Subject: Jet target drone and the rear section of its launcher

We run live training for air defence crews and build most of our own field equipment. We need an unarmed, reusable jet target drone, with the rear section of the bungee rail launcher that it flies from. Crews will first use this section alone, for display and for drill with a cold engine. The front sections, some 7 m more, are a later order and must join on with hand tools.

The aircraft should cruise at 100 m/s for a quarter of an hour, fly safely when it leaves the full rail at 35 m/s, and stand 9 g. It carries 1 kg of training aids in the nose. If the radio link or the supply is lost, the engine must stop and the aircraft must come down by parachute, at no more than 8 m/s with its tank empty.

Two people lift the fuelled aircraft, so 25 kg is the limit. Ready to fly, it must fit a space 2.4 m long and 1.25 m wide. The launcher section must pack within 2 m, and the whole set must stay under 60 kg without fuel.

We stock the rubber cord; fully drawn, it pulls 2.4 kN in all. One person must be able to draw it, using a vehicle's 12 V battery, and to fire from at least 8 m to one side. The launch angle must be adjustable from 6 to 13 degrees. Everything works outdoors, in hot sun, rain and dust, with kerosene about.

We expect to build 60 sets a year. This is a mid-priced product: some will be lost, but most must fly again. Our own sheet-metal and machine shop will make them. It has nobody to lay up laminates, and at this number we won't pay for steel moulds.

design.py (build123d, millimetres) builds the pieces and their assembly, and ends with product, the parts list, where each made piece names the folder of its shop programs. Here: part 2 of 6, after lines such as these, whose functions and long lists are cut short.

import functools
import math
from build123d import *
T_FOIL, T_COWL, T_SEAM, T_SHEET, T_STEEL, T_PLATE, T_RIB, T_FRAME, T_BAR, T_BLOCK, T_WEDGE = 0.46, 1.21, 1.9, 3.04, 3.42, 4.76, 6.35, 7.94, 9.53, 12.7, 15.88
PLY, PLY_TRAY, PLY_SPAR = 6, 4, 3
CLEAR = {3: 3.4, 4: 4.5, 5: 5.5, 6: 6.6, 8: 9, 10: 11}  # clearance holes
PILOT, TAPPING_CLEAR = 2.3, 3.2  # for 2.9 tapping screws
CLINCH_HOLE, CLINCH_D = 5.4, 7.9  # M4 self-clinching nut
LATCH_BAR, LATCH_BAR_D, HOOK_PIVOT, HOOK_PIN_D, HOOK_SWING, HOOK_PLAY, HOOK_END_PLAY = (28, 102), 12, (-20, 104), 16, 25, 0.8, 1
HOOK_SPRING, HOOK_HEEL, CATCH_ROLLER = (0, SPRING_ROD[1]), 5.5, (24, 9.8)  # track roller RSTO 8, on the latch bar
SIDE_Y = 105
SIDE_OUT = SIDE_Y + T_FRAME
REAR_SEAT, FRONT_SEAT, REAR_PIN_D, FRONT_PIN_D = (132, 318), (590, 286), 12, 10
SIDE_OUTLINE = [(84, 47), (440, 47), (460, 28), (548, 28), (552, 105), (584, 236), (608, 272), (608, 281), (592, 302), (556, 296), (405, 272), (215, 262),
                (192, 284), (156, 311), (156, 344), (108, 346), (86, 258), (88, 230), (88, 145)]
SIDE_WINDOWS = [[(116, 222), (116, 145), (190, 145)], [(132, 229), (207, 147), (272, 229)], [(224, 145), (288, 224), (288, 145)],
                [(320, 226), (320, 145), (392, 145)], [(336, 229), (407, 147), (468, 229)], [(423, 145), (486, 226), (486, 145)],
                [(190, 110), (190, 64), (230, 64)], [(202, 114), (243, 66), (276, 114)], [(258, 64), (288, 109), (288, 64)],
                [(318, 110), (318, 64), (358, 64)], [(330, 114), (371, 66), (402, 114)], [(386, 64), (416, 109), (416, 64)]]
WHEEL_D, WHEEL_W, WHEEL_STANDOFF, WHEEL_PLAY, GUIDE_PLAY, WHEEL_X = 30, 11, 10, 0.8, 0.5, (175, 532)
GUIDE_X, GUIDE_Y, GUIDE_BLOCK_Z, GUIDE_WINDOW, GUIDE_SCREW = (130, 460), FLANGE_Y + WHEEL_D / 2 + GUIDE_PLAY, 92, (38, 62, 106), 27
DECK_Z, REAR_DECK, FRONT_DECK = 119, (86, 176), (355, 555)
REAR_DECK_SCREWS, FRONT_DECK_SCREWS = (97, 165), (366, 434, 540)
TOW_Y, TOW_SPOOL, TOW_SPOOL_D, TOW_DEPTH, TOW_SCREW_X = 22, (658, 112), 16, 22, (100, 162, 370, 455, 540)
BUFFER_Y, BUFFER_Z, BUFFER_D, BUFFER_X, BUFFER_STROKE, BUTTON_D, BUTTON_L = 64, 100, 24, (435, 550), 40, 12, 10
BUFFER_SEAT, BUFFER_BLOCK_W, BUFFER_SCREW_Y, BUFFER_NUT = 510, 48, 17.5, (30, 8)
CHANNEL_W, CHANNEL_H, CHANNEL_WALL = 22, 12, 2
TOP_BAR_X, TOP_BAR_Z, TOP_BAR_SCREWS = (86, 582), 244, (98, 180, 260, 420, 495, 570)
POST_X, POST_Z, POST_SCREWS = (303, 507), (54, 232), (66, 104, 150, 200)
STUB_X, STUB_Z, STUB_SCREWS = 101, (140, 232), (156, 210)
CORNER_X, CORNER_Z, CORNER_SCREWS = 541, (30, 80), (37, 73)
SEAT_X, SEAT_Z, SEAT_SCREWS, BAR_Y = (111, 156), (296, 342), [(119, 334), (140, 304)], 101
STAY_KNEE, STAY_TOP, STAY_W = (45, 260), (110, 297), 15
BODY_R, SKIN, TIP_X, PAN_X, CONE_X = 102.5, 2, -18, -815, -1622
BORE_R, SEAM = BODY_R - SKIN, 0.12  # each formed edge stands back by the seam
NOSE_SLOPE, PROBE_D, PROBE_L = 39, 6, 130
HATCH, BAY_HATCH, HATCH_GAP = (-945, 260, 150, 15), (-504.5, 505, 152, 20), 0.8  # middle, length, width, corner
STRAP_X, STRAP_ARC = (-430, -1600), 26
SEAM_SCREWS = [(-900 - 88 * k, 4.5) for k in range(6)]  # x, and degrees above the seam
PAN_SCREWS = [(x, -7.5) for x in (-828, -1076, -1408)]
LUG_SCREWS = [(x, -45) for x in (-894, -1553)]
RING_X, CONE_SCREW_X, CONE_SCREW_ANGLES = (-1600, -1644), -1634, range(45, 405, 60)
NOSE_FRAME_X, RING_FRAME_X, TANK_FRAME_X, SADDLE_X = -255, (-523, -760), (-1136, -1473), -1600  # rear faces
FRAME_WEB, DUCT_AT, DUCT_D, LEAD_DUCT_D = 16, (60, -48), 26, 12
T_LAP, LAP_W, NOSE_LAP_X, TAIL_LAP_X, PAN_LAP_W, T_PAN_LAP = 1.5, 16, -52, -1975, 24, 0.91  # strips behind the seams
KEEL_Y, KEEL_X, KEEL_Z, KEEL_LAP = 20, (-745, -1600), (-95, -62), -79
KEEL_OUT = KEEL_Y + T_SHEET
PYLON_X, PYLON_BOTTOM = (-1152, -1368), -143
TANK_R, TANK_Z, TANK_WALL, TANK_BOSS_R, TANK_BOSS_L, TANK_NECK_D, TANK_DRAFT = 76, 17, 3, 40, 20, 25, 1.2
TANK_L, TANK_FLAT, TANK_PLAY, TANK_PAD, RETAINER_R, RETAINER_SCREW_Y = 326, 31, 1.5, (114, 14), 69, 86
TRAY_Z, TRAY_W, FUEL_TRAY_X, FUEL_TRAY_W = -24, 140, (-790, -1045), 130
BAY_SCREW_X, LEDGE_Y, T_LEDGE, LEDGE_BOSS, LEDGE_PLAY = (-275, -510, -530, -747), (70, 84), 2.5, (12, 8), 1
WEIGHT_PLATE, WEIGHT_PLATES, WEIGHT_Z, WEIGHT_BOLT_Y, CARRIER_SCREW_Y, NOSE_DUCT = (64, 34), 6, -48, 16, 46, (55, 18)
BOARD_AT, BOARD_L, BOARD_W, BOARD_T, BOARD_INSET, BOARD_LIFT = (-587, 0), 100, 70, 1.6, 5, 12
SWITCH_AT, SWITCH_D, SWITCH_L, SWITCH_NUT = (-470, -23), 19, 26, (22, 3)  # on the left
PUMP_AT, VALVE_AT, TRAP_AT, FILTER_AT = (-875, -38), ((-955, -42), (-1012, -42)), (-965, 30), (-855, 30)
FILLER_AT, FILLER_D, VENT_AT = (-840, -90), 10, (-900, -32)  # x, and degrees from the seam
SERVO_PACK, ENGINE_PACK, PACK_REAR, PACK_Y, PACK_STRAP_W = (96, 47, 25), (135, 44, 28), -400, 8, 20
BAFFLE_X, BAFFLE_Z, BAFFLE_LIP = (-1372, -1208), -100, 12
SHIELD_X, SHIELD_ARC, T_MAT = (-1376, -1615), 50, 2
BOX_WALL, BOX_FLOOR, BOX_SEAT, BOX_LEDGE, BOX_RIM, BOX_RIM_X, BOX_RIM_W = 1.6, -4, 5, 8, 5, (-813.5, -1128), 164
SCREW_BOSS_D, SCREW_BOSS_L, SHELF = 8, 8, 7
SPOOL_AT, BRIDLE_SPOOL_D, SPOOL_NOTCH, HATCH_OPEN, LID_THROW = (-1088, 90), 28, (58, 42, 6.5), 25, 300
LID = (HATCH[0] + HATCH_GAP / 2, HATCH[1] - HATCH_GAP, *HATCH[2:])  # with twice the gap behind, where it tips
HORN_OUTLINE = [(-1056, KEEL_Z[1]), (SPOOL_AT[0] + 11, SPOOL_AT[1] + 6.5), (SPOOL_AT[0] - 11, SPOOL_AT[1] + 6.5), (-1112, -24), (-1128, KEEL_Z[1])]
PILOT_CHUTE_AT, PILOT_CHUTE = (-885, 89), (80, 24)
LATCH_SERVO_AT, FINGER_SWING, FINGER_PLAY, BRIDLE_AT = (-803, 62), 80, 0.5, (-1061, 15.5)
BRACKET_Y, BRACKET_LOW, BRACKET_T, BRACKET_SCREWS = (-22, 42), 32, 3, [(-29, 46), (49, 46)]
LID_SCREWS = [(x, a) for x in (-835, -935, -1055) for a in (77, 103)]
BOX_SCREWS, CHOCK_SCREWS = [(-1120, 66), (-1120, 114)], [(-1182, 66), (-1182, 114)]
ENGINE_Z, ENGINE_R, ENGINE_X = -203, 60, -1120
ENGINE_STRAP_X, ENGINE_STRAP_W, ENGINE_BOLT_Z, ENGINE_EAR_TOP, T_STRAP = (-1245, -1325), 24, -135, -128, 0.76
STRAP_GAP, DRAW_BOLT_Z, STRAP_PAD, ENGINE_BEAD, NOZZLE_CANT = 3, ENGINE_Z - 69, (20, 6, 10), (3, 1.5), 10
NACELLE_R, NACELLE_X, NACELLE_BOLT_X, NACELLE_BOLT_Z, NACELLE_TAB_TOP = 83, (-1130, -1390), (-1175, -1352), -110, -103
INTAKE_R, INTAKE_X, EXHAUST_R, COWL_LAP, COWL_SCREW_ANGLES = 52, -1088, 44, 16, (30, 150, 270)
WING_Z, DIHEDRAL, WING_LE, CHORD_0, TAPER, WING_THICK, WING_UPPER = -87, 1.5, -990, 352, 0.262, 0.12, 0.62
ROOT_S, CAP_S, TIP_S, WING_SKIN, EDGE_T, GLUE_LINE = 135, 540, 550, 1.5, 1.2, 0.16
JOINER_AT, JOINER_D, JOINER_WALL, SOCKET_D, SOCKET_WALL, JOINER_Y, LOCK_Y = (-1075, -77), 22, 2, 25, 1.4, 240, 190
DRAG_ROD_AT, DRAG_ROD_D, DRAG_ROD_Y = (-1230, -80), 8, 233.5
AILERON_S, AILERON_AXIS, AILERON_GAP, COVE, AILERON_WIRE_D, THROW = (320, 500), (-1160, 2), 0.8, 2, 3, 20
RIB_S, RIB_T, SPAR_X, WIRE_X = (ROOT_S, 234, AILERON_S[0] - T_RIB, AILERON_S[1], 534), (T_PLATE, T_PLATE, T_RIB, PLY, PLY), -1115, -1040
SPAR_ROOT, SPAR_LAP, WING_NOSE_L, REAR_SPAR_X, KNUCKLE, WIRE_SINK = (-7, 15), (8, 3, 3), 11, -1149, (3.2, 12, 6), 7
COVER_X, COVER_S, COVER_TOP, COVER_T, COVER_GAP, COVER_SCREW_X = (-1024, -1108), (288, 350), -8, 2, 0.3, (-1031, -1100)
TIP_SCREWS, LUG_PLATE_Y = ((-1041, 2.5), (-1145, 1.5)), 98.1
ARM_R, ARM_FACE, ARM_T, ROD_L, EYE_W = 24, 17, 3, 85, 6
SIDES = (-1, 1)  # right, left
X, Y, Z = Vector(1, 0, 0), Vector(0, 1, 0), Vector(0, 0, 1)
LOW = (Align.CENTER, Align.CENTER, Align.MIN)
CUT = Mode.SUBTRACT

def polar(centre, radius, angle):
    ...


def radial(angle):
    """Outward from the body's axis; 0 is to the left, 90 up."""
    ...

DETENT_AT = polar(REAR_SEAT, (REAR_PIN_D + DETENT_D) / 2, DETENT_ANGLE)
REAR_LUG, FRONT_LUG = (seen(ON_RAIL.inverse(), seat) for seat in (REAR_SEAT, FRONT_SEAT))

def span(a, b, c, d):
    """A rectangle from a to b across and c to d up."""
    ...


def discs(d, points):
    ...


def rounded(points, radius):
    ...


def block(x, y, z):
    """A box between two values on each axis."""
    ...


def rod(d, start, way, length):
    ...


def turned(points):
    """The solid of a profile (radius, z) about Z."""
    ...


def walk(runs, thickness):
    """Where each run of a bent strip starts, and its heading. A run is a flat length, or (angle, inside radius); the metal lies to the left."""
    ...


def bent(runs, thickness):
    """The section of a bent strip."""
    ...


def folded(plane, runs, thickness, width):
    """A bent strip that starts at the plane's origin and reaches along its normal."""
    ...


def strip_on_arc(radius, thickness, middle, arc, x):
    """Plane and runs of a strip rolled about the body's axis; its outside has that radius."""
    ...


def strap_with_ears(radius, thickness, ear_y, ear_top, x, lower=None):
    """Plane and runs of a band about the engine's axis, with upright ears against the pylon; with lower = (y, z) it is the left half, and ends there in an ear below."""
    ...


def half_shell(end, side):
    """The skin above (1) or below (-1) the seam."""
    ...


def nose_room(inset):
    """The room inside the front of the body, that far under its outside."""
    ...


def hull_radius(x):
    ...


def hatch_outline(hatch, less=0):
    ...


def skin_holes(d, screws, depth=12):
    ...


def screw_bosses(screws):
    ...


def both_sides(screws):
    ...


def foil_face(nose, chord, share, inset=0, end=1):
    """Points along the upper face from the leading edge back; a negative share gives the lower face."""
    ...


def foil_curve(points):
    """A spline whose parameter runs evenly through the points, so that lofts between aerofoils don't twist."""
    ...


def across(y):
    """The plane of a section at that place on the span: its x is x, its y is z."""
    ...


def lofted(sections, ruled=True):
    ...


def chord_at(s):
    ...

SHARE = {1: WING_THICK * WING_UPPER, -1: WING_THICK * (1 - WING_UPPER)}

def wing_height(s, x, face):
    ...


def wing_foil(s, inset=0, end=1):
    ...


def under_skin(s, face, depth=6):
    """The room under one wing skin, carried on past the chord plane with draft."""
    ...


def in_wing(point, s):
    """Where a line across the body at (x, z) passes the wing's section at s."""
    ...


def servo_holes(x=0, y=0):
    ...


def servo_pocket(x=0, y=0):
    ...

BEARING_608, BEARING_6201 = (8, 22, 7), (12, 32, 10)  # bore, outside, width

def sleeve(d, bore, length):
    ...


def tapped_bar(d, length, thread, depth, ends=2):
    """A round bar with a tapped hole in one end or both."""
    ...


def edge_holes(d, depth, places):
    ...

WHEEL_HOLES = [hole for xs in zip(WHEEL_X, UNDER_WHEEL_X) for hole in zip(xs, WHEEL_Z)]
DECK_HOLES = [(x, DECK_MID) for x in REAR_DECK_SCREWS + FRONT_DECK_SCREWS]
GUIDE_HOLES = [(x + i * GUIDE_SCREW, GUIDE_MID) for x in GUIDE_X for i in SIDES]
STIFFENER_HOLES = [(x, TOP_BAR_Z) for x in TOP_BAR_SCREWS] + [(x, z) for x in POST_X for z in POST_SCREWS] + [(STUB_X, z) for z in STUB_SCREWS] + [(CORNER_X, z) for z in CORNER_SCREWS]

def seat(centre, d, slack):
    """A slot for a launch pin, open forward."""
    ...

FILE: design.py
def make_side_frame():
    with BuildPart() as part:
        with BuildSketch():
            add(rounded(SIDE_OUTLINE, 5))
            add([rounded(window, 3) for window in SIDE_WINDOWS], mode=CUT)
            add(seat(FRONT_SEAT, FRONT_PIN_D, 0.8), mode=CUT)
            with Locations(*[(x, sum(GUIDE_WINDOW[1:]) / 2) for x in GUIDE_X]):
                RectangleRounded(GUIDE_WINDOW[0], GUIDE_WINDOW[2] - GUIDE_WINDOW[1], 3, mode=CUT)
            add(discs(8, WHEEL_HOLES) + discs(CLEAR[5], DECK_HOLES) + discs(5, GUIDE_HOLES + SEAT_SCREWS) + discs(6, [STAY_TOP]) + discs(4, STIFFENER_HOLES), mode=CUT)
            add(discs(CLEAR[6], [DETENT_AT]), mode=CUT)
        extrude(amount=T_FRAME)
    return part.part


def make_rear_seat():
    """Inside the rear horn, so that the launch bar is short enough to leave between the front horns"""
    with BuildPart() as part:
        with BuildSketch():
            add(rounded([(SEAT_X[0], SEAT_Z[1]), (SEAT_X[0], SEAT_Z[0] + 14), (SEAT_X[0] + 16, SEAT_Z[0]), (SEAT_X[1], SEAT_Z[0]), (SEAT_X[1], SEAT_Z[1])], 5))
            add(seat(REAR_SEAT, REAR_PIN_D, 0.2), mode=CUT)
            add(discs(CLEAR[5], SEAT_SCREWS) + discs(CLEAR[6], [DETENT_AT]), mode=CUT)
        extrude(amount=T_BLOCK)
    return part.part


def stiffener(ends, screws):
    """A channel along z, its back on y = 0."""
    with BuildPart() as part:
        with BuildSketch(Plane.XY.offset(ends[0])):
            add(span(-CHANNEL_W / 2, CHANNEL_W / 2, 0, CHANNEL_H))
            add(span(CHANNEL_WALL - CHANNEL_W / 2, CHANNEL_W / 2 - CHANNEL_WALL, CHANNEL_WALL, CHANNEL_H), mode=CUT)
        extrude(amount=ends[1] - ends[0])
        add([rod(CLEAR[4], (0, 0, z), Y, CHANNEL_WALL) for z in screws], mode=CUT)
    return part.part


def make_top_bar():
    return stiffener(TOP_BAR_X, TOP_BAR_SCREWS)


def make_post():
    return stiffener(POST_Z, POST_SCREWS)


def make_rear_post():
    return stiffener(STUB_Z, STUB_SCREWS)


def make_corner_post():
    return stiffener(CORNER_Z, CORNER_SCREWS)


TOW_MID = TOW_Y + T_BAR / 2
DECK_THREAD, TOW_THREAD = 13, 11
BUFFER_BLOCK_X = [BUFFER_SEAT - k * T_WEDGE for k in (1, 2)]
BUFFER_SCREWS = [(x + T_WEDGE / 2, j * BUFFER_Y + i * BUFFER_SCREW_Y) for j in SIDES for x in BUFFER_BLOCK_X for i in SIDES]


def deck_ends(screws):
    return [((x, j * SIDE_Y, T_BLOCK / 2), Y * j) for j in SIDES for x in screws]


def deck(ends, screws, windows, more=()):
    """A cross member between the side frames."""
    with BuildPart() as part:
        with BuildSketch():
            add(span(*ends, -SIDE_Y, SIDE_Y))
            for a, b, c, d in windows:
                add(rounded([(a, c), (b, c), (b, d), (a, d)], 8), mode=CUT)
            add(discs(CLEAR[5], [(x, j * TOW_MID) for x in TOW_SCREW_X if ends[0] < x < ends[1] for j in SIDES] + list(more)), mode=CUT)
        extrude(amount=T_BLOCK)
        add(edge_holes(5, DECK_THREAD, deck_ends(screws)), mode=CUT)
    return part.part


def make_rear_cross_member():
    return deck(REAR_DECK, REAR_DECK_SCREWS, [(108, 153, -92, 92)])


def make_front_cross_member():
    return deck(FRONT_DECK, FRONT_DECK_SCREWS, [(380, 445, -82, 82), (465, 530, -36, 36)], BUFFER_SCREWS)


TOW_TOP = [((x, DECK_Z, T_BAR / 2), Y) for x in TOW_SCREW_X]


def make_tow_bar():
    """Takes the cords' pull straight from the spool to the latch bar."""
    low, front = DECK_Z - TOW_DEPTH, TOW_SPOOL[0] - 45
    with BuildPart() as part:
        with BuildSketch():
            add(rounded([(LATCH_BAR[0], LATCH_BAR[1] - 13), (80, low), (front, low), (TOW_SPOOL[0], TOW_SPOOL[1] - 14), (TOW_SPOOL[0], TOW_SPOOL[1] + 14),
                         (front, DECK_Z), (60, DECK_Z), (LATCH_BAR[0], LATCH_BAR[1] + 13)], 0))
            add(discs(26, [LATCH_BAR]) + discs(28, [TOW_SPOOL]))
            add(discs(LATCH_BAR_D + 0.2, [LATCH_BAR]) + discs(CLEAR[8], [TOW_SPOOL]), mode=CUT)
        extrude(amount=T_BAR)
        add(edge_holes(5, TOW_THREAD, TOW_TOP), mode=CUT)
    return part.part


def make_tow_spool():
    return sleeve(TOW_SPOOL_D, 8.5, 2 * TOW_Y)


def make_latch_bar():
    return tapped_bar(LATCH_BAR_D, 2 * SIDE_OUT, 6, 14)


def make_catch_sleeve():
    """Keeps the catch roller in line with the hook"""
    return sleeve(18, LATCH_BAR_D + 0.2, TOW_Y - CATCH_ROLLER[1] / 2 - 0.2)


def make_stay():
    with BuildPart() as part:
        with BuildSketch():
            for a, b in ((LATCH_BAR, STAY_KNEE), (STAY_KNEE, STAY_TOP)):
                SlotCenterPoint((Vector(a) + Vector(b)) / 2, b, STAY_W)
            add(discs(30, [LATCH_BAR]) + discs(20, [STAY_TOP]))
            add(discs(CLEAR[6], [LATCH_BAR, STAY_TOP]), mode=CUT)
        extrude(amount=T_PLATE)
    return part.part


GUIDE_EAR = 11


def make_guide_block():
    """Stands in a window of the side frame, with a guide roller under it."""
    with BuildPart() as part:
        with BuildSketch():
            add(span(-GUIDE_SCREW - 7, GUIDE_SCREW + 7, SIDE_OUT, SIDE_OUT + GUIDE_EAR))
            fillet(vertices().group_by(Axis.Y)[-1], 2)
            with Locations((0, GUIDE_Y)):
                RectangleRounded(24, 18, 4)
                Circle(4, mode=CUT)
        extrude(amount=T_BLOCK)
        add([rod(CLEAR[5], (i * GUIDE_SCREW, SIDE_OUT, T_BLOCK / 2), Y, GUIDE_EAR) for i in SIDES], mode=CUT)
    return part.part


WHEEL_LIP, WHEEL_LIP_D, WHEEL_SEAT = (WHEEL_W - BEARING_608[2]) / 2, 18, BEARING_608[1] - 0.08


def make_wheel():
    """Holds a 608 bearing against a lip"""
    with BuildPart() as part:
        Cylinder(WHEEL_D / 2, WHEEL_W, align=LOW)
        with Locations((0, 0, WHEEL_LIP)):
            Cylinder(WHEEL_SEAT / 2, WHEEL_W, align=LOW, mode=CUT)
        chamfer([e for e in edges().filter_by(GeomType.CIRCLE) if abs(e.center().Z - WHEEL_LIP) > 0.1], 0.5)
        Cylinder(WHEEL_LIP_D / 2, WHEEL_W, align=LOW, mode=CUT)
    return part.part


SPACER_D, SPACER_NOSE_D, SPACER_BORE, SPACER_FLANGE = 20, 12, 8.2, WHEEL_STANDOFF - WHEEL_LIP - 0.5


def make_wheel_spacer():
    """Its flange stands behind the wheel's lip, so the wheel can't creep off its bearing"""
    with BuildPart() as part:
        Cylinder(SPACER_D / 2, SPACER_FLANGE, align=LOW)
        chamfer(edges().filter_by(GeomType.CIRCLE).sort_by(Axis.Z)[0], 0.3)
        Cylinder(SPACER_NOSE_D / 2, WHEEL_STANDOFF, align=LOW)
        Cylinder(SPACER_BORE / 2, WHEEL_STANDOFF, align=LOW, mode=CUT)
    return part.part


BUFFER_TOP = [((i * BUFFER_SCREW_Y, DECK_Z - BUFFER_Z, T_WEDGE / 2), Y) for i in SIDES]


def make_buffer_block():
    """Two of them, clamped between a shock absorber's nuts, hang it from the front cross member"""
    with BuildPart() as part:
        with BuildSketch():
            add(span(-BUFFER_BLOCK_W / 2, BUFFER_BLOCK_W / 2, -BUFFER_D / 2 - 4, DECK_Z - BUFFER_Z))
            fillet(vertices().group_by(Axis.Y)[0], 10)
            Circle(BUFFER_D / 2 + 0.25, mode=CUT)
        extrude(amount=T_WEDGE)
        add(edge_holes(5, TOW_THREAD, BUFFER_TOP), mode=CUT)
    return part.part



PAN_WINDOWS = ([(PYLON_X[1] - 5, PYLON_X[0] + 5, -KEEL_OUT - 1, KEEL_OUT + 1)]
               + [(REAR_LUG[0] - 24, REAR_LUG[0] + 24, j * (KEEL_Y - 2.5), j * (KEEL_OUT + 2.5)) for j in SIDES]
               + [(JOINER_AT[0] - 16, WIRE_X + 8, j * 44, j * 82) for j in SIDES]
               + [(DRAG_ROD_AT[0] - 8, DRAG_ROD_AT[0] + 8, j * 49, j * 72) for j in SIDES])
WINDOW_R = 3.5
CONE_SCREWS = [(CONE_SCREW_X, a) for a in CONE_SCREW_ANGLES]
BAY_SCREWS = [(x, -90) for x in BAY_SCREW_X]


def hatch_opening():
    """With a notch behind, through which the bridle's spool stands."""
    with BuildSketch() as sketch:
        add(hatch_outline(HATCH))
        with Locations((HATCH[0] - HATCH[1] / 2, 0)):
            RectangleRounded(*SPOOL_NOTCH)
    return sketch.sketch.face()


def make_upper_shell():
    with BuildPart() as part:
        add(half_shell(CONE_X, 1))
        extrude(hatch_opening(), 2 * BODY_R, Z, mode=CUT)
        add(skin_holes(CLEAR[4], both_sides(SEAM_SCREWS)) + skin_holes(TAPPING_CLEAR, BOX_SCREWS + CHOCK_SCREWS), mode=CUT)
    return part.part


def make_lower_shell():
    with BuildPart() as part:
        add(half_shell(PAN_X, -1))
        extrude(hatch_outline(BAY_HATCH), 2 * BODY_R, -Z, mode=CUT)
        add(skin_holes(SWITCH_D + 0.5, [SWITCH_AT]), mode=CUT)
    return part.part


def barrel(outside, inside, x):
    return rod(2 * outside, X * min(x), X, abs(x[1] - x[0])) - rod(2 * inside, X * min(x), X, abs(x[1] - x[0]))


def pan_windows():
    return [rounded([(a, c), (b, c), (b, d), (a, d)], WINDOW_R) for a, b, c, d in PAN_WINDOWS]


def make_belly_pan():
    with BuildPart() as part:
        add(barrel(BODY_R, BORE_R, (PAN_X - SEAM, CONE_X + SEAM)))
        split(bisect_by=Plane.XY.offset(-SEAM), keep=Keep.BOTTOM)
        for window in pan_windows():
            extrude(window, 2 * BODY_R, -Z, mode=CUT)
        add(skin_holes(CLEAR[4], both_sides(PAN_SCREWS)) + skin_holes(TAPPING_CLEAR, both_sides(LUG_SCREWS)), mode=CUT)
        add(skin_holes(FILLER_D + 0.2, [FILLER_AT]) + skin_holes(CLEAR[4], [VENT_AT]), mode=CUT)  # fuel filler and tank vent
    return part.part


def make_hatch_lid():
    with BuildPart() as part:
        add(half_shell(CONE_X, 1))
        extrude(hatch_outline(LID, HATCH_GAP), 2 * BODY_R, Z, mode=Mode.INTERSECT)
        add(skin_holes(TAPPING_CLEAR, LID_SCREWS), mode=CUT)
    return part.part


def bay_outline(k):
    """The front (0) or rear (1) cover; they meet on the first ring frame."""
    joint, way = RING_FRAME_X[0] + PLY / 2, 1 - 2 * k
    return (hatch_outline(BAY_HATCH, HATCH_GAP) & span(joint + way * HATCH_GAP / 2, joint + way * BAY_HATCH[1], -BODY_R, BODY_R)).face()


def belly_cover(k):
    with BuildPart() as part:
        add(half_shell(PAN_X, -1))
        extrude(bay_outline(k), 2 * BODY_R, -Z, mode=Mode.INTERSECT)
        add(skin_holes(CLEAR[4], BAY_SCREWS[2 * k:2 * k + 2], 16), mode=CUT)
    return part.part


def make_battery_cover():
    """Opens the batteries, the balance weights, the radio and the turbine controller"""
    return belly_cover(0)


def make_bay_cover():
    """Opens the power board and the autopilot"""
    return belly_cover(1)


INSERT = (5, 6)  # heat-set insert M4: its hole and its length


def cover_ledge(k):
    """Bonded in the lower shell between two frames; a belly cover lies on it all round and is screwed to its inserts"""
    front, rear = (NOSE_FRAME_X, *RING_FRAME_X)[k] - LEDGE_PLAY, RING_FRAME_X[k] + PLY + LEDGE_PLAY
    screws, (boss, deep) = BAY_SCREW_X[2 * k:2 * k + 2], LEDGE_BOSS
    with BuildPart() as part:
        add(block((front, rear), (-LEDGE_Y[1], LEDGE_Y[1]), (-BODY_R, 0)))
        add(nose_room(SKIN + T_LEDGE), mode=CUT)
        with BuildSketch():
            with Locations(((front + rear) / 2, 0)):
                RectangleRounded(front - rear - boss, 2 * LEDGE_Y[0], 10)
        extrude(amount=-BODY_R, mode=CUT)
        for end, x, way in zip((front, rear), screws, SIDES):
            add(block((end, x + way * boss / 2), (-boss / 2, boss / 2), (-BODY_R, SKIN + deep - hull_radius(x))))
        add(nose_room(SKIN), mode=Mode.INTERSECT)
        add([rod(INSERT[0], X * x, -Z, BODY_R) for x in screws], mode=CUT)
    return part.part


def make_battery_ledge():
    return cover_ledge(0)


def make_bay_ledge():
    return cover_ledge(1)


def make_nose_lap():
    """Bonded behind the seam of the nose, as far back as the seam strap; drawn lying on top"""
    with BuildPart() as part:
        add(block((NOSE_LAP_X, STRAP_X[0] + SEAM), (-LAP_W / 2, LAP_W / 2), (0, BODY_R)))
        add(nose_room(SKIN + 0.05).rotate(Axis.X, 90), mode=Mode.INTERSECT)
        add(nose_room(SKIN + T_LAP).rotate(Axis.X, 90), mode=CUT)
    return part.part


PAN_LAP_BENDS = strip_on_arc(BORE_R, T_PAN_LAP, -90, 178 - STRAP_ARC, PAN_X - PAN_LAP_W / 2)


def make_pan_lap():
    """Bonded in the lower shell's rear edge; the belly pan's front edge lies on it"""
    with BuildPart() as part:
        add(folded(*PAN_LAP_BENDS, T_PAN_LAP, PAN_LAP_W))
    return part.part


def make_pan_lug():
    """Bonded to a keel rail, for one of the belly pan's lower screws; drawn about that screw's station."""
    angle, top = LUG_SCREWS[0][1], KEEL_Z[1] - 0.2
    with BuildPart() as part:
        with BuildSketch(Plane.YZ):
            add(rounded([(KEEL_OUT, top), (BODY_R, top), polar((0, 0), BODY_R + 5, angle - 5), (55, -72), (KEEL_OUT, -93)], 0))
            Circle(BORE_R, mode=Mode.INTERSECT)
        extrude(amount=4.5, both=True)
        add(skin_holes(PILOT, [(0, angle)]), mode=CUT)
    return part.part


TIP_PROFILE, TIP_SPIGOT = [(18, 0), (12.5, 8), (4, 18)], (14.9, 8)


def make_nose_tip():
    """Closes the nose and carries the airspeed probe; its axis is z."""
    with BuildPart() as part:
        with BuildSketch(Plane.XZ):
            with BuildLine():
                ThreePointArc(*TIP_PROFILE)
                Polyline(TIP_PROFILE[2], (PROBE_D / 2, TIP_PROFILE[2][1]), (PROBE_D / 2, -TIP_SPIGOT[1]), (TIP_SPIGOT[0], -TIP_SPIGOT[1]), (TIP_SPIGOT[0], 0), TIP_PROFILE[0])
            make_face()
        revolve(axis=Axis.Z)
    return part.part


STRAP_BENDS = strip_on_arc(BORE_R, T_SEAM, 0, STRAP_ARC, STRAP_X[1])


def seam_strap(side):
    """Bonded behind the seam; its clinch nuts take the screws of the upper shell and the belly pan"""
    with BuildPart() as part:
        add(folded(*STRAP_BENDS, T_SEAM, STRAP_X[0] - STRAP_X[1]))
        add(skin_holes(CLINCH_HOLE, SEAM_SCREWS + PAN_SCREWS), mode=CUT)
        if side < 0:
            mirror(about=Plane.XZ, mode=Mode.REPLACE)
    return part.part


def make_left_seam_strap():
    return seam_strap(1)


def make_right_seam_strap():
    return seam_strap(-1)


RING_BENDS = strip_on_arc(BORE_R, T_SEAM, 90, 359, RING_X[1])


def make_tail_ring():
    """The spigot for the tail cone"""
    with BuildPart() as part:
        add(folded(*RING_BENDS, T_SEAM, RING_X[0] - RING_X[1]))
        add(skin_holes(CLINCH_HOLE, CONE_SCREWS), mode=CUT)
    return part.part


SHIELD_WINDOW = (48, 52, 6)  # for the launch bar's ears and collar


def shield_bends(lift, thickness):
    return strip_on_arc(BODY_R + lift + thickness, thickness, -90, SHIELD_ARC, SHIELD_X[1])


def shield_layer(lift, thickness):
    with BuildPart() as part:
        add(folded(*shield_bends(lift, thickness), thickness, SHIELD_X[0] - SHIELD_X[1]))
        with BuildSketch():
            with Locations((REAR_LUG[0], 0)):
                RectangleRounded(*SHIELD_WINDOW)
        extrude(amount=-2 * BODY_R, mode=CUT)
    return part.part


def make_heat_shield():
    """Foil on a ceramic mat; it keeps the heat of nozzle and jet off the belly and the tank"""
    return shield_layer(T_MAT, T_FOIL)


# Frames, rails and trays

DUCTS, LEAD_DUCTS = ([(j * DUCT_AT[0], DUCT_AT[1] - drop) for j in SIDES] for drop in (0, 3))


def frame_disc(duct_d=DUCT_D, ducts=DUCTS):
    """A frame's outline, notched for the seam straps and the keel rails."""
    with BuildSketch() as sketch:
        Circle(BORE_R)
        for j in SIDES:
            wedge = rounded([(0, 0), polar((0, 0), 2 * BODY_R, 90 - j * (90 - STRAP_ARC / 2 - 0.3)), polar((0, 0), 2 * BODY_R, 90 - j * (90 + STRAP_ARC / 2 + 0.3))], 0)
            add(wedge - discs(2 * (BORE_R - T_SEAM), [(0, 0)]), mode=CUT)
            add(span(j * (KEEL_Y - 0.1), j * (KEEL_OUT + 0.1), -BODY_R, KEEL_LAP), mode=CUT)
        add(discs(duct_d, ducts), mode=CUT)
    return sketch.sketch


def tray_opening(radius):
    with BuildSketch() as sketch:
        Circle(radius - FRAME_WEB)
        add(span(-BODY_R, BODY_R, -BODY_R, TRAY_Z), mode=CUT)
        fillet(vertices().filter_by(lambda v: abs(v.Y - TRAY_Z) < 0.01), 4)
    return sketch.sketch


def make_ring_frame():
    with BuildPart() as part:
        with BuildSketch():
            add(frame_disc())
            add(tray_opening(BORE_R), mode=CUT)
            with Locations((0, DUCT_AT[1])):
                SlotOverall(64, 22, mode=CUT)
        extrude(amount=PLY)
    return part.part


NOSE_FRAME_R = round(hull_radius(NOSE_FRAME_X + PLY) - SKIN - 0.05, 1)
T_NUT_D = 5.5  # the barrel of an M4 T-nut
WEIGHT_BOLTS, CARRIER_SCREWS = ([(j * y, 0) for j in SIDES] for y in (WEIGHT_BOLT_Y, CARRIER_SCREW_Y))


def make_nose_frame():
    """The balance weights pass through it from the battery bay."""
    flat = NOSE_FRAME_R - T_LAP - 0.6
    with BuildPart() as part:
        with BuildSketch():
            Circle(NOSE_FRAME_R)
            add(span(-flat, flat, -BODY_R, BODY_R), mode=Mode.INTERSECT)
            add(span(-TRAY_W / 2 - 0.2, TRAY_W / 2 + 0.2, TRAY_Z, TRAY_Z + PLY_TRAY + 0.3), mode=CUT)
            add(discs(30, [(j * NOSE_DUCT[0], NOSE_DUCT[1]) for j in SIDES]) + discs(60, [(0, 35)]), mode=CUT)
            with Locations((0, WEIGHT_Z)):
                RectangleRounded(WEIGHT_PLATE[0] + 4, WEIGHT_PLATE[1] + 4, 4, mode=CUT)
                add(discs(T_NUT_D, CARRIER_SCREWS), mode=CUT)
        extrude(amount=PLY)
    return part.part


def make_balance_weight():
    """One plate of the stack. With all six and a full tank the balance point lies a tenth of the wing's chord ahead of the neutral point; each trims it by 9 mm."""
    with BuildPart() as part:
        with BuildSketch():
            RectangleRounded(*WEIGHT_PLATE, 3)
            add(discs(CLEAR[6], WEIGHT_BOLTS), mode=CUT)
        extrude(amount=T_BLOCK)
    return part.part


def make_weight_carrier():
    """Comes out through the battery cover's opening with the weights on it."""
    with BuildPart() as part:
        with BuildSketch():
            RectangleRounded(2 * CARRIER_SCREW_Y + 16, WEIGHT_PLATE[1], 8)
            add(discs(CLEAR[6], WEIGHT_BOLTS) + discs(CLEAR[4], CARRIER_SCREWS), mode=CUT)
        extrude(amount=T_SHEET)
    return part.part


TANK_SEAT_D, RETAINER_SCREWS = 2 * TANK_BOSS_R + 2, [(j * RETAINER_SCREW_Y, TANK_Z) for j in SIDES]


def make_tank_frame():
    with BuildPart() as part:
        with BuildSketch():
            add(frame_disc())
            add(discs(TANK_SEAT_D, [(0, TANK_Z)])[0] & span(-TANK_R, TANK_R, TANK_Z - TANK_FLAT - 0.8, BODY_R), mode=CUT)
            add(discs(30, [(-70, TANK_Z), (70, TANK_Z)]), mode=CUT)
            with Locations((0, DUCT_AT[1] - 2)):
                SlotOverall(64, 22, mode=CUT)
        extrude(amount=PLY)
    return part.part


def tank_passage():
    with BuildSketch() as sketch:
        add(frame_disc(LEAD_DUCT_D, LEAD_DUCTS))
        add(discs(2 * (TANK_R + TANK_PLAY), [(0, TANK_Z)]), mode=CUT)
    return sketch.sketch


def make_tank_hoop():
    """With the tail and the retainer off, the tank draws out through it."""
    with BuildPart() as part:
        with BuildSketch():
            add(tank_passage())
            add(discs(T_NUT_D, RETAINER_SCREWS), mode=CUT)
        extrude(amount=PLY)
    return part.part


def make_tail_saddle():
    """Ties the keel rails' rear ends to the tail ring, under the tank's way out."""
    with BuildPart() as part:
        with BuildSketch():
            add(tank_passage())
            add(span(-BODY_R, BODY_R, 0, BODY_R), mode=CUT)
        extrude(amount=PLY)
    return part.part


def make_tank_retainer():
    """Carries the tank's rear boss; its foam pad takes up the tank's length, 3 either way, and its growth."""
    with BuildPart() as part:
        with BuildSketch():
            with Locations((0, TANK_Z)):
                Circle(RETAINER_R)
                SlotOverall(2 * RETAINER_SCREW_Y + 18, 28)
                Circle(TANK_SEAT_D / 2, mode=CUT)
            add(discs(CLEAR[4], RETAINER_SCREWS), mode=CUT)
        extrude(amount=PLY)
    return part.part


PYLON_BOLTS = [(x, ENGINE_BOLT_Z) for x in ENGINE_STRAP_X] + [(x, NACELLE_BOLT_Z) for x in NACELLE_BOLT_X]


def make_keel_rail():
    """Runs under the frames, hangs through the belly as the engine's pylon and as an ear for the launch bar, and rises to the hatch as a horn for the bridle's spool."""
    (front, rear), (low, top), (lug_x, lug_z) = KEEL_X, KEEL_Z, REAR_LUG
    with BuildPart() as part:
        with BuildSketch():
            add(rounded([(front, top), *HORN_OUTLINE, (rear, top), (rear, low), (lug_x - 19, low), (lug_x - 11, lug_z - 12), (lug_x + 11, lug_z - 12), (lug_x + 19, low),
                         (PYLON_X[1], low), (PYLON_X[1], PYLON_BOTTOM), (PYLON_X[0], PYLON_BOTTOM), (PYLON_X[0], low), (front, low)], 3))
            add([span(x - 0.1 - 5 * (x == rear), x + PLY + 0.1, KEEL_LAP, 0) for x in (RING_FRAME_X[1], *TANK_FRAME_X, SADDLE_X)], mode=CUT)
            with Locations(*[(x, (low + top) / 2) for x in (-815, -905, -995, -1300, -1410)]):
                SlotOverall(64, 15, mode=CUT)
            add(discs(JOINER_D + 0.25, [JOINER_AT]) + discs(DRAG_ROD_D + 0.25, [DRAG_ROD_AT]) + discs(REAR_PIN_D + 0.2, [REAR_LUG]) + discs(CLEAR[5], PYLON_BOLTS), mode=CUT)
            add(discs(CLEAR[6], [SPOOL_AT]), mode=CUT)
        extrude(amount=T_SHEET)
    return part.part


BAFFLE_BEND, BAFFLE_Y = 1, KEEL_Y - 0.1
BAFFLE_BENDS = (Plane((BAFFLE_X[0], -BAFFLE_Y, BAFFLE_Z + BAFFLE_LIP), x_dir=-Z, z_dir=X),
                [BAFFLE_LIP - BAFFLE_BEND - T_FOIL, (90, BAFFLE_BEND), 2 * (BAFFLE_Y - BAFFLE_BEND - T_FOIL), (90, BAFFLE_BEND), BAFFLE_LIP - BAFFLE_BEND - T_FOIL])


def make_pylon_baffle():
    """Shuts the gap between the keel rails above the engine's hot part, so that the tank doesn't face it."""
    with BuildPart() as part:
        add(folded(*BAFFLE_BENDS, T_FOIL, BAFFLE_X[1] - BAFFLE_X[0]))
    return part.part


def make_pylon_spacer():
    return tapped_bar(10, 2 * KEEL_Y, 5, 11)


def make_bridle_spool():
    """Stands just proud of the skin at the hatch's rear edge: the bridle bends over it, and the lid's tongue hooks under it."""
    return tapped_bar(BRIDLE_SPOOL_D, 2 * KEEL_Y, 6, 14)


def make_launch_bar():
    """Lies in the carriage's rear seats."""
    with BuildPart() as part:
        Cylinder(REAR_PIN_D / 2, 2 * BAR_Y, align=LOW)
        chamfer(edges().filter_by(GeomType.CIRCLE), 1)
    return part.part


COLLAR_D = 19


def make_bar_collar():
    with BuildPart() as part:
        add(sleeve(COLLAR_D, REAR_PIN_D + 0.1, 2 * KEEL_Y))
        add(rod(4, Z * KEEL_Y, X, COLLAR_D), mode=CUT)
    return part.part


BOARD_HOLES = [(i * (BOARD_L / 2 - BOARD_INSET), j * (BOARD_W / 2 - BOARD_INSET)) for i in SIDES for j in SIDES]
BOARD_POSTS = [(BOARD_AT[0] + x, BOARD_AT[1] + y) for x, y in BOARD_HOLES]
BOARD_FACE = TRAY_Z - BOARD_LIFT - BOARD_T
PACK_SPAN = {1: (PACK_Y, PACK_Y + SERVO_PACK[1]), -1: (-PACK_Y - ENGINE_PACK[1], -PACK_Y)}
PACK_STRAP_X, TRAY_TOP, PITOT_DUCT = -345, TRAY_Z + PLY_TRAY, (-646, -16)


def make_avionics_tray():
    """Batteries and electronics hang under it, behind the belly's two covers."""
    with BuildPart() as part:
        with BuildSketch():
            add(span(RING_FRAME_X[1], NOSE_FRAME_X + PLY, -TRAY_W / 2, TRAY_W / 2))
            add([span(PACK_STRAP_X - 11, PACK_STRAP_X + 11, y - 2 + i, y + 2 + i) for ends in PACK_SPAN.values() for i, y in zip(SIDES, ends)], mode=CUT)
            add(discs(CLEAR[3], BOARD_POSTS) + discs(12, [PITOT_DUCT]), mode=CUT)
        extrude(amount=PLY_TRAY)
    return part.part


def make_pack_fence():
    """The batteries bear on it during the launch."""
    with BuildPart() as part:
        with BuildSketch():
            add(span(PACK_REAR - 20, PACK_REAR, PACK_SPAN[-1][0], PACK_SPAN[1][1]))
            fillet(vertices(), 3)
        extrude(amount=PLY)
    return part.part


PUMP_SCREWS = [(PUMP_AT[0] + i * 38, PUMP_AT[1]) for i in SIDES]
VALVE_SCREWS = [(x + i * 18, y) for x, y in VALVE_AT for i in SIDES]
TRAP_PITCH, EAR = 54, 2.5
FUEL_SCREWS = PUMP_SCREWS + VALVE_SCREWS + [(TRAP_AT[0], TRAP_AT[1] + j * TRAP_PITCH / 2) for j in SIDES]


def make_fuel_tray():
    """Its units are reached through the floor of the parachute box."""
    with BuildPart() as part:
        with BuildSketch():
            add(span(*FUEL_TRAY_X, -FUEL_TRAY_W / 2, FUEL_TRAY_W / 2))
            fillet(vertices(), 6)
            add(discs(3, FUEL_SCREWS), mode=CUT)
            with Locations((-845, 0), (-915, 0), (-1010, 0)):
                SlotOverall(56, 24, mode=CUT)
        extrude(amount=T_SHEET)
    return part.part


def tank_body(inset):
    """Along z, parted at its middle. A flat under each boss keeps the vent uppermost."""
    half, end_r = TANK_L / 2 - inset, TANK_R - inset - TANK_L / 2 * math.tan(math.radians(TANK_DRAFT))
    with BuildPart() as part:
        add(turned([(0, 0), (TANK_R - inset, 0), (end_r, half), (0, half)]))
        fillet(edges().filter_by(GeomType.CIRCLE).sort_by(Axis.Z)[-1], 16 - inset)
        with BuildSketch(Plane.XY.offset(half)):
            Circle(TANK_BOSS_R - inset)
            add(span(-TANK_R, TANK_R, -TANK_R, inset - TANK_FLAT), mode=CUT)
            fillet(vertices().group_by(Axis.Y)[0], 10 - inset)
        extrude(amount=TANK_BOSS_L, taper=2)
        fillet(faces().sort_by(Axis.Z)[-1].edges(), 7 - inset)
        fillet(faces().filter_by(Plane.XY).sort_by(Axis.Z)[-2].inner_wires()[0].edges(), 2 + inset)
        mirror(about=Plane.XY)
    return part.part


def make_tank():
    """5 litres, behind the parachute."""
    with BuildPart() as part:
        add(tank_body(0))
        add(tank_body(TANK_WALL), mode=CUT)
        Cylinder(TANK_NECK_D / 2, TANK_L, align=LOW, mode=CUT)
    return part.part


def make_tank_chock():
    """Screwed under the skin; its pad stands within a millimetre of the tank and stops it bulging."""
    x = CHOCK_SCREWS[0][0]
    with BuildPart() as part:
        add(barrel(BORE_R, BORE_R - BOX_RIM, (x - 10, x + 10)))
        add(block((x - 20, x + 20), (-50, 50), (0, BODY_R)), mode=Mode.INTERSECT)
        add(screw_bosses(CHOCK_SCREWS))
        add(block((x - 10, x + 10), (-14, 14), (TANK_Z + TANK_R - 1.5, BORE_R - 3)))
        add(skin_holes(PILOT, CHOCK_SCREWS), mode=CUT)
    return part.part


# Parachute box and lid frame

BOX_FRONT = HATCH[0] + HATCH[1] / 2 - BOX_SEAT
BOX_REAR = HATCH[0] - HATCH[1] / 2 + BOX_SEAT
FINGER_Z = LATCH_SERVO_AT[1] + ARM_FACE - ARM_T
HORN_NOTCH, FLOOR_TOP = HORN_OUTLINE[0][0], BOX_FLOOR + BOX_WALL + PLY_SPAR
NICHE_X, NICHE_Y, NICHE_TOP = HORN_NOTCH + 2 * BOX_WALL, KEEL_OUT + 1 + 2 * BOX_WALL, 60


def make_parachute_box():
    """Its rim is bonded under the skin and seats the lid; a niche behind keeps the keel's horns off the canopy, and it carries the latch bracket in front."""
    with BuildPart() as part:
        extrude(Pos(Z * BOX_FLOOR) * hatch_outline(HATCH, BOX_SEAT - BOX_WALL), 2 * BODY_R, Z)
        add(block((BOX_FRONT, BOX_RIM_X[0]), (-58, 58), (BRACKET_LOW - 4, BODY_R)))
        add(rod(2 * BORE_R - 2, X * -1200, X, 500), mode=Mode.INTERSECT)
        add(barrel(BORE_R, BORE_R - 2, BOX_RIM_X) & block(BOX_RIM_X, (-BOX_RIM_W / 2, BOX_RIM_W / 2), (0, BODY_R)))
        add(screw_bosses(BOX_SCREWS))
        extrude(Pos(Z * (BOX_FLOOR + BOX_WALL)) * hatch_outline(HATCH, BOX_SEAT), 2 * BODY_R, Z, mode=CUT)
        extrude(Pos(Z * BOX_FLOOR) * hatch_outline(HATCH, BOX_SEAT + BOX_LEDGE), BOX_WALL, Z, mode=CUT)
        add(block((BOX_REAR - BOX_WALL, NICHE_X), (-NICHE_Y, NICHE_Y), (BOX_FLOOR, NICHE_TOP)))
        add([block((BOX_RIM_X[1] - 1, HORN_NOTCH), (-y, y), (z, BODY_R)) for y, z in ((KEEL_OUT + 1, BOX_FLOOR), (KEEL_OUT + 5, SPOOL_AT[1] - 10))], mode=CUT)
        add(block((BOX_FRONT - 1, BOX_RIM_X[0] + 1), (BRACKET_Y[0] - 0.4, BRACKET_Y[1] + 0.4), (BRACKET_LOW, FINGER_Z + 8)), mode=CUT)
        add(block((BOX_FRONT - 1, BOX_RIM_X[0] + 1), (-28, 28), (FINGER_Z - 4, FINGER_Z + 8)), mode=CUT)
        add([rod(PILOT, (BOX_FRONT, y, z), X, 7) for y, z in BRACKET_SCREWS], mode=CUT)
        add(skin_holes(PILOT, BOX_SCREWS), mode=CUT)
    return part.part


def make_box_floor():
    """Lies on the box's ledge under the parachute, and lifts out by its finger hole."""
    with BuildPart() as part:
        with BuildSketch():
            add(hatch_outline(HATCH, BOX_SEAT + 0.5))
            add(discs(22, [(HATCH[0] + 80, 0)]), mode=CUT)
            add(span(BOX_REAR, NICHE_X + 0.5, -NICHE_Y - 0.5, NICHE_Y + 0.5), mode=CUT)
        extrude(amount=PLY_SPAR)
    return part.part


def make_latch_bracket():
    """Screwed on from inside the box, so that the latch servo comes out through the hatch."""
    servo_x, shelf = LATCH_SERVO_AT
    with BuildPart() as part:
        add(block((BOX_FRONT - BRACKET_T, BOX_FRONT), (BRACKET_SCREWS[0][0] - 6, BRACKET_SCREWS[1][0] + 6), (BRACKET_LOW + 1, shelf)))
        add(block((BOX_FRONT, servo_x + 16), BRACKET_Y, (shelf - SHELF, shelf)))
        for y, way in zip(BRACKET_Y, (Y, -Y)):  # gussets
            extrude(across(y) * rounded([(BOX_FRONT, BRACKET_LOW + 1), (servo_x + 16, shelf - SHELF), (BOX_FRONT, shelf - SHELF)], 0), 3, way)
        with BuildSketch(Plane((servo_x, 0, shelf), x_dir=Y, z_dir=Z)):
            add([servo_pocket()] + discs(PILOT, servo_holes()))
        extrude(amount=-SHELF, mode=CUT)
        add([rod(TAPPING_CLEAR, (BOX_FRONT, y, z), -X, BRACKET_T) for y, z in BRACKET_SCREWS], mode=CUT)
    return part.part


def make_lid_frame():
    """Screwed under the lid: a toe for the latch finger in front, a seat for the pilot chute, and behind an open tongue under the bridle's spool.
    Once the finger lets go, the pilot chute's spring tips the lid up, the tongue slips out and the air takes lid and pilot chute away."""
    front, rear, toe, (x, z) = BOX_FRONT - 4, BOX_REAR + 4, FINGER_Z - FINGER_PLAY, SPOOL_AT
    with BuildPart() as part:
        add(barrel(BORE_R, BORE_R - BOX_RIM, (front, rear)) & block((front, rear), (-29, 29), (0, BODY_R)))
        with BuildSketch():
            with Locations((-992, 0)):
                RectangleRounded(90, 38, 8)
        extrude(amount=BODY_R, mode=CUT)
        add(rod(36, (PILOT_CHUTE_AT[0], 0, PILOT_CHUTE_AT[1]), Z, BORE_R - 3 - PILOT_CHUTE_AT[1]))
        with BuildSketch(Plane.XZ):
            add(rounded([(x + 42, z + 7), (x + 16, z + 7), (x + 3, z - 6), (x + 3, z - 19), (x + 16, z - 19), (x + 42, z + 2)], 0))
            add(discs(BRIDLE_SPOOL_D + 0.5, [SPOOL_AT]), mode=CUT)
        extrude(amount=KEEL_Y - 0.3, both=True)
        with BuildSketch(Plane.XZ):
            add(rounded([(front + 1, toe), (front - 9, toe), (front - 9, BORE_R - 3), (front - 15, BORE_R - 3), (front - 15, toe - 5), (front + 1, toe - 4)], 0))
        extrude(amount=6, both=True)
        add(screw_bosses(LID_SCREWS))
        add(skin_holes(PILOT, LID_SCREWS), mode=CUT)
    return part.part

# Engine mount and nacelle

ENGINE_STRAP_BENDS = strap_with_ears(ENGINE_R - 0.15, T_STRAP, KEEL_OUT, ENGINE_EAR_TOP, -ENGINE_STRAP_W / 2, (STRAP_GAP / 2, DRAW_BOLT_Z - STRAP_PAD[2]))
NACELLE_BENDS = strap_with_ears(NACELLE_R - T_COWL, T_COWL, KEEL_OUT, NACELLE_TAB_TOP, NACELLE_X[1])
COWL_SCREW_X = (NACELLE_X[0] - COWL_LAP / 2, NACELLE_X[1] + COWL_LAP / 2)
LIP_RIVET_D = 3
COWL_HOLES = (LIP_RIVET_D + 0.2, TAPPING_CLEAR)
COWL_R, LIP_R, CONE_ANGLE, CONE_KNEE = NACELLE_R - 2 * T_COWL, 24, 65, 10
INTAKE_RUNS = [COWL_R - LIP_R - INTAKE_R, (90, LIP_R), INTAKE_X - NACELLE_X[0] + COWL_LAP - LIP_R - T_COWL]
EXHAUST_RUNS = [2, (CONE_ANGLE, CONE_KNEE), (COWL_R - EXHAUST_R - 2 - CONE_KNEE * math.sin(math.radians(CONE_ANGLE)) - 40 * (1 - math.sin(math.radians(CONE_ANGLE))))
                / math.cos(math.radians(CONE_ANGLE)), (90 - CONE_ANGLE, 40), COWL_LAP + 1]
cowl_length = lambda runs: walk(runs, T_COWL)[-1][0].Y


def make_engine_strap():
    """Half a band, screwed to the pylon; a bolt draws two together across the gap below. Beads on the engine's case bear the thrust on their edges"""
    with BuildPart() as part:
        add(folded(*ENGINE_STRAP_BENDS, T_STRAP, ENGINE_STRAP_W))
        add([rod(CLEAR[5], (0, 0, z), Y, 30) for z in (ENGINE_BOLT_Z, DRAW_BOLT_Z)], mode=CUT)
    return part.part


def make_strap_pad():
    """Backs a strap's ear down to its bend"""
    width, above, below = STRAP_PAD
    with BuildPart() as part:
        with BuildSketch():
            add(span(-width / 2, width / 2, -below, above))
            fillet(vertices(), 2)
            Circle(CLEAR[5] / 2, mode=CUT)
        extrude(amount=T_SHEET)
    return part.part


def make_nacelle():
    with BuildPart() as part:
        add(folded(*NACELLE_BENDS, T_COWL, NACELLE_X[0] - NACELLE_X[1]))
        add([rod(CLEAR[5], (x, -30, NACELLE_BOLT_Z), Y, 60) for x in NACELLE_BOLT_X], mode=CUT)
        add([rod(d, (x, 0, ENGINE_Z), radial(a), NACELLE_R + 1) for d, x in zip(COWL_HOLES, COWL_SCREW_X) for a in COWL_SCREW_ANGLES], mode=CUT)
    return part.part


def cowl_holes(runs):
    return [(Vector(*polar((0, 0), NACELLE_R, a), cowl_length(runs) - COWL_LAP / 2), -X.rotate(Axis.Z, a)) for a in COWL_SCREW_ANGLES]


def cowl(mouth, runs, hole):
    """A spun ring about z, from its mouth to the rim that laps inside the nacelle."""
    with BuildPart() as part:
        with BuildSketch(Plane.XZ):
            with Locations((mouth, 0)):
                add(bent(runs, T_COWL))
        revolve(axis=Axis.Z)
        add([rod(hole, p, way, 6) for p, way in cowl_holes(runs)], mode=CUT)
    return part.part


def make_intake_lip():
    """Riveted, so that no screw can shake loose ahead of the compressor."""
    return cowl(INTAKE_R, INTAKE_RUNS, COWL_HOLES[0])


def make_exhaust_cone():
    return cowl(EXHAUST_R, EXHAUST_RUNS, PILOT)


# Wings, built as the left one

AILERON_CUT = (AILERON_AXIS[0] + COVE, *AILERON_S)
WING_SERVO = (AILERON_AXIS[0] + ROD_L, 4)
HORN_S = AILERON_S[0] + ARM_FACE - T_SHEET
ARM_SLOT, LOCK_HOLE_D, BAY_CORNER = (32, 9), 10, 3.3


def servo_opening(less, corner=0):
    (a, b), (c, d) = COVER_X, COVER_S
    return rounded([(a - less, c + less), (a - less, d - less), (b + less, d - less), (b + less, c + less)], corner or 4 - less)


def lower_skin_openings():
    """For the servo's cover, the horn and the locking screw"""
    slot = SlotOverall(*ARM_SLOT, mode=Mode.PRIVATE).face()
    return [servo_opening(0), Pos(AILERON_AXIS[0], HORN_S + T_SHEET / 2) * slot, *discs(LOCK_HOLE_D, [(JOINER_AT[0], LOCK_Y)])]


COVER_SCREW_S = RIB_S[2] + T_RIB / 2


def servo_cover(side):
    """Flush in the lower skin; the aileron's servo drops out through its opening"""
    with BuildPart() as part:
        add(lofted([across(s) * wing_foil(s) for s in (ROOT_S, CAP_S)]))
        extrude(Pos(Z * COVER_TOP) * servo_opening(COVER_GAP), 20, -Z, mode=Mode.INTERSECT)
        with BuildSketch():
            with Locations((WING_SERVO[0], HORN_S + 2.5)):
                SlotOverall(*ARM_SLOT)
            add(discs(CLEAR[3], [(x, COVER_SCREW_S) for x in COVER_SCREW_X]))
        extrude(amount=-20, mode=CUT)
        add([rod(6.5, (x, COVER_SCREW_S, COVER_TOP - COVER_T), -Z, 10) for x in COVER_SCREW_X], mode=CUT)
        if side < 0:
            mirror(about=Plane.XZ, mode=Mode.REPLACE)
    return part.part


def make_left_servo_cover():
    return servo_cover(1)


def make_right_servo_cover():
    return servo_cover(-1)


def wing_skin(face, side):
    """The upper (1) or lower (-1) skin, cut out for the aileron."""
    def outside(s):
        points = foil_face(WING_LE, chord_at(s), face * SHARE[face])
        return Face(Wire([foil_curve(points), Edge.make_line(points[-1], (points[-1].X, 0)), Edge.make_line((points[-1].X, 0), points[0])]))
    with BuildPart() as part:
        add(lofted([across(s) * outside(s) for s in (ROOT_S, CAP_S)]))
        add(lofted([across(s) * under_skin(s, face) for s in (ROOT_S - 5, CAP_S + 5)]), mode=CUT)
        add(block((WING_LE + 1, WING_LE - CHORD_0), (ROOT_S + SEAM, CAP_S - SEAM), (face * GLUE_LINE / 2, face * 50)), mode=Mode.INTERSECT)
        with BuildSketch():
            add(rounded([(AILERON_CUT[0], AILERON_S[0]), (AILERON_CUT[0], AILERON_S[1]), (-1400, AILERON_S[1]), (-1400, AILERON_S[0])], BAY_CORNER))
            if face < 0:
                add(lower_skin_openings())
        extrude(amount=50, both=True, mode=CUT)
        if side < 0:
            mirror(about=Plane.XZ, mode=Mode.REPLACE)
    return part.part


def make_left_upper_skin():
    return wing_skin(1, 1)


def make_left_lower_skin():
    return wing_skin(-1, 1)


def make_right_upper_skin():
    return wing_skin(1, -1)


def make_right_lower_skin():
    return wing_skin(-1, -1)


def wing_nose(side):
    """Bonded in the leading edge; it joins the two skins there"""
    with BuildPart() as part:
        for face in SIDES:
            room = lofted([across(s) * under_skin(s, face) for s in (ROOT_S - 5, CAP_S + 5)])
            add(room & block((WING_LE, WING_LE - WING_NOSE_L), (RIB_S[0] + RIB_T[0], RIB_S[3]), (0, face * 20)))
        if side < 0:
            mirror(about=Plane.XZ, mode=Mode.REPLACE)
    return part.part


def make_left_nose_strip():
    return wing_nose(1)


def make_right_nose_strip():
    return wing_nose(-1)


def rib(k, end, holes, threads=()):
    """The two at the socket slide onto the spar's root; the others are half-lapped onto it from above"""
    s = RIB_S[k] + RIB_T[k]
    slot = (SPAR_ROOT[0] - 0.1, SPAR_ROOT[1] + 0.1) if k < 2 else (-30, SPAR_LAP[k - 2])
    with BuildPart() as part:
        with BuildSketch():
            add(wing_foil(s, WING_SKIN + 0.03, end))
            add(span(SPAR_X - 0.16, SPAR_X + T_SHEET + 0.16, *slot), mode=CUT)
            if k in (1, 2):
                add(span(WING_LE, WING_LE - WING_NOSE_L, -30, 30), mode=CUT)
            add(holes, mode=CUT)
        extrude(amount=RIB_T[k])
        if threads:
            add(edge_holes(3, COVER_THREAD, threads), mode=CUT)
    return part.part


def socket_holes(k):
    """The socket's bore, and three windows; the servo's lead passes the first."""
    edge = lambda x, face: (x, wing_height(RIB_S[k], x, face) - face * (WING_SKIN + T_PLATE + 0.2))
    windows = [rounded([edge(a, 1), edge(b, 1), edge(b, -1), edge(a, -1)], 2.5) for a, b in ((-1010, -1054), (-1123, -1166), (-1172, -1212))]
    return discs(SOCKET_D + 0.3, [in_wing(JOINER_AT, RIB_S[k] + RIB_T[k] / 2)]) + windows


def make_root_rib():
    return rib(0, 0.88, socket_holes(0) + discs(DRAG_ROD_D + 0.4, [in_wing(DRAG_ROD_AT, ROOT_S + RIB_T[0] / 2)]))


def make_socket_rib():
    return rib(1, 0.88, socket_holes(1))


COVER_THREAD, COVER_HOLES = 7, [((x, COVER_TOP, T_RIB / 2), -Y) for x in COVER_SCREW_X]


def make_servo_rib():
    """Of aluminium, tapped for the servo and its cover; the pocket is open below."""
    x, z = WING_SERVO
    openings = [servo_pocket(x, z), servo_pocket(x, z - 10), span(*COVER_X, COVER_TOP, -30)]
    return rib(2, 0.86, openings + discs(3, servo_holes(x, z)) + discs(AILERON_WIRE_D + 0.1, [AILERON_AXIS]) + discs(12, [(-1014, 3), (-1130, 3.5), (-1146, 3)]), COVER_HOLES)


def make_outer_rib():
    return rib(3, 0.86, discs(AILERON_WIRE_D + 0.1, [AILERON_AXIS]) + discs(12, [(-1030, 3), (-1055, 3), (-1080, 3)]))


def make_tip_rib():
    return rib(4, 0.86, discs(PILOT, TIP_SCREWS) + discs(CLEAR[3], [AILERON_AXIS]) + discs(12, [(-1065, 3), (-1090, 3)]))


def web_outline(x, ends):
    """What fits between the skins at that place on the chord, drawn with the span as x."""
    edge = lambda s, face: (s, wing_height(s, x, face) - face * (WING_SKIN + 0.2))
    top, bottom = (Edge.make_three_point_arc(*[edge(s, face) for s in (ends[0], sum(ends) / 2, ends[1])]) for face in (1, -1))
    return Face(Wire([bottom, Edge.make_line(bottom @ 1, top @ 1), top, Edge.make_line(top @ 0, bottom @ 0)]))
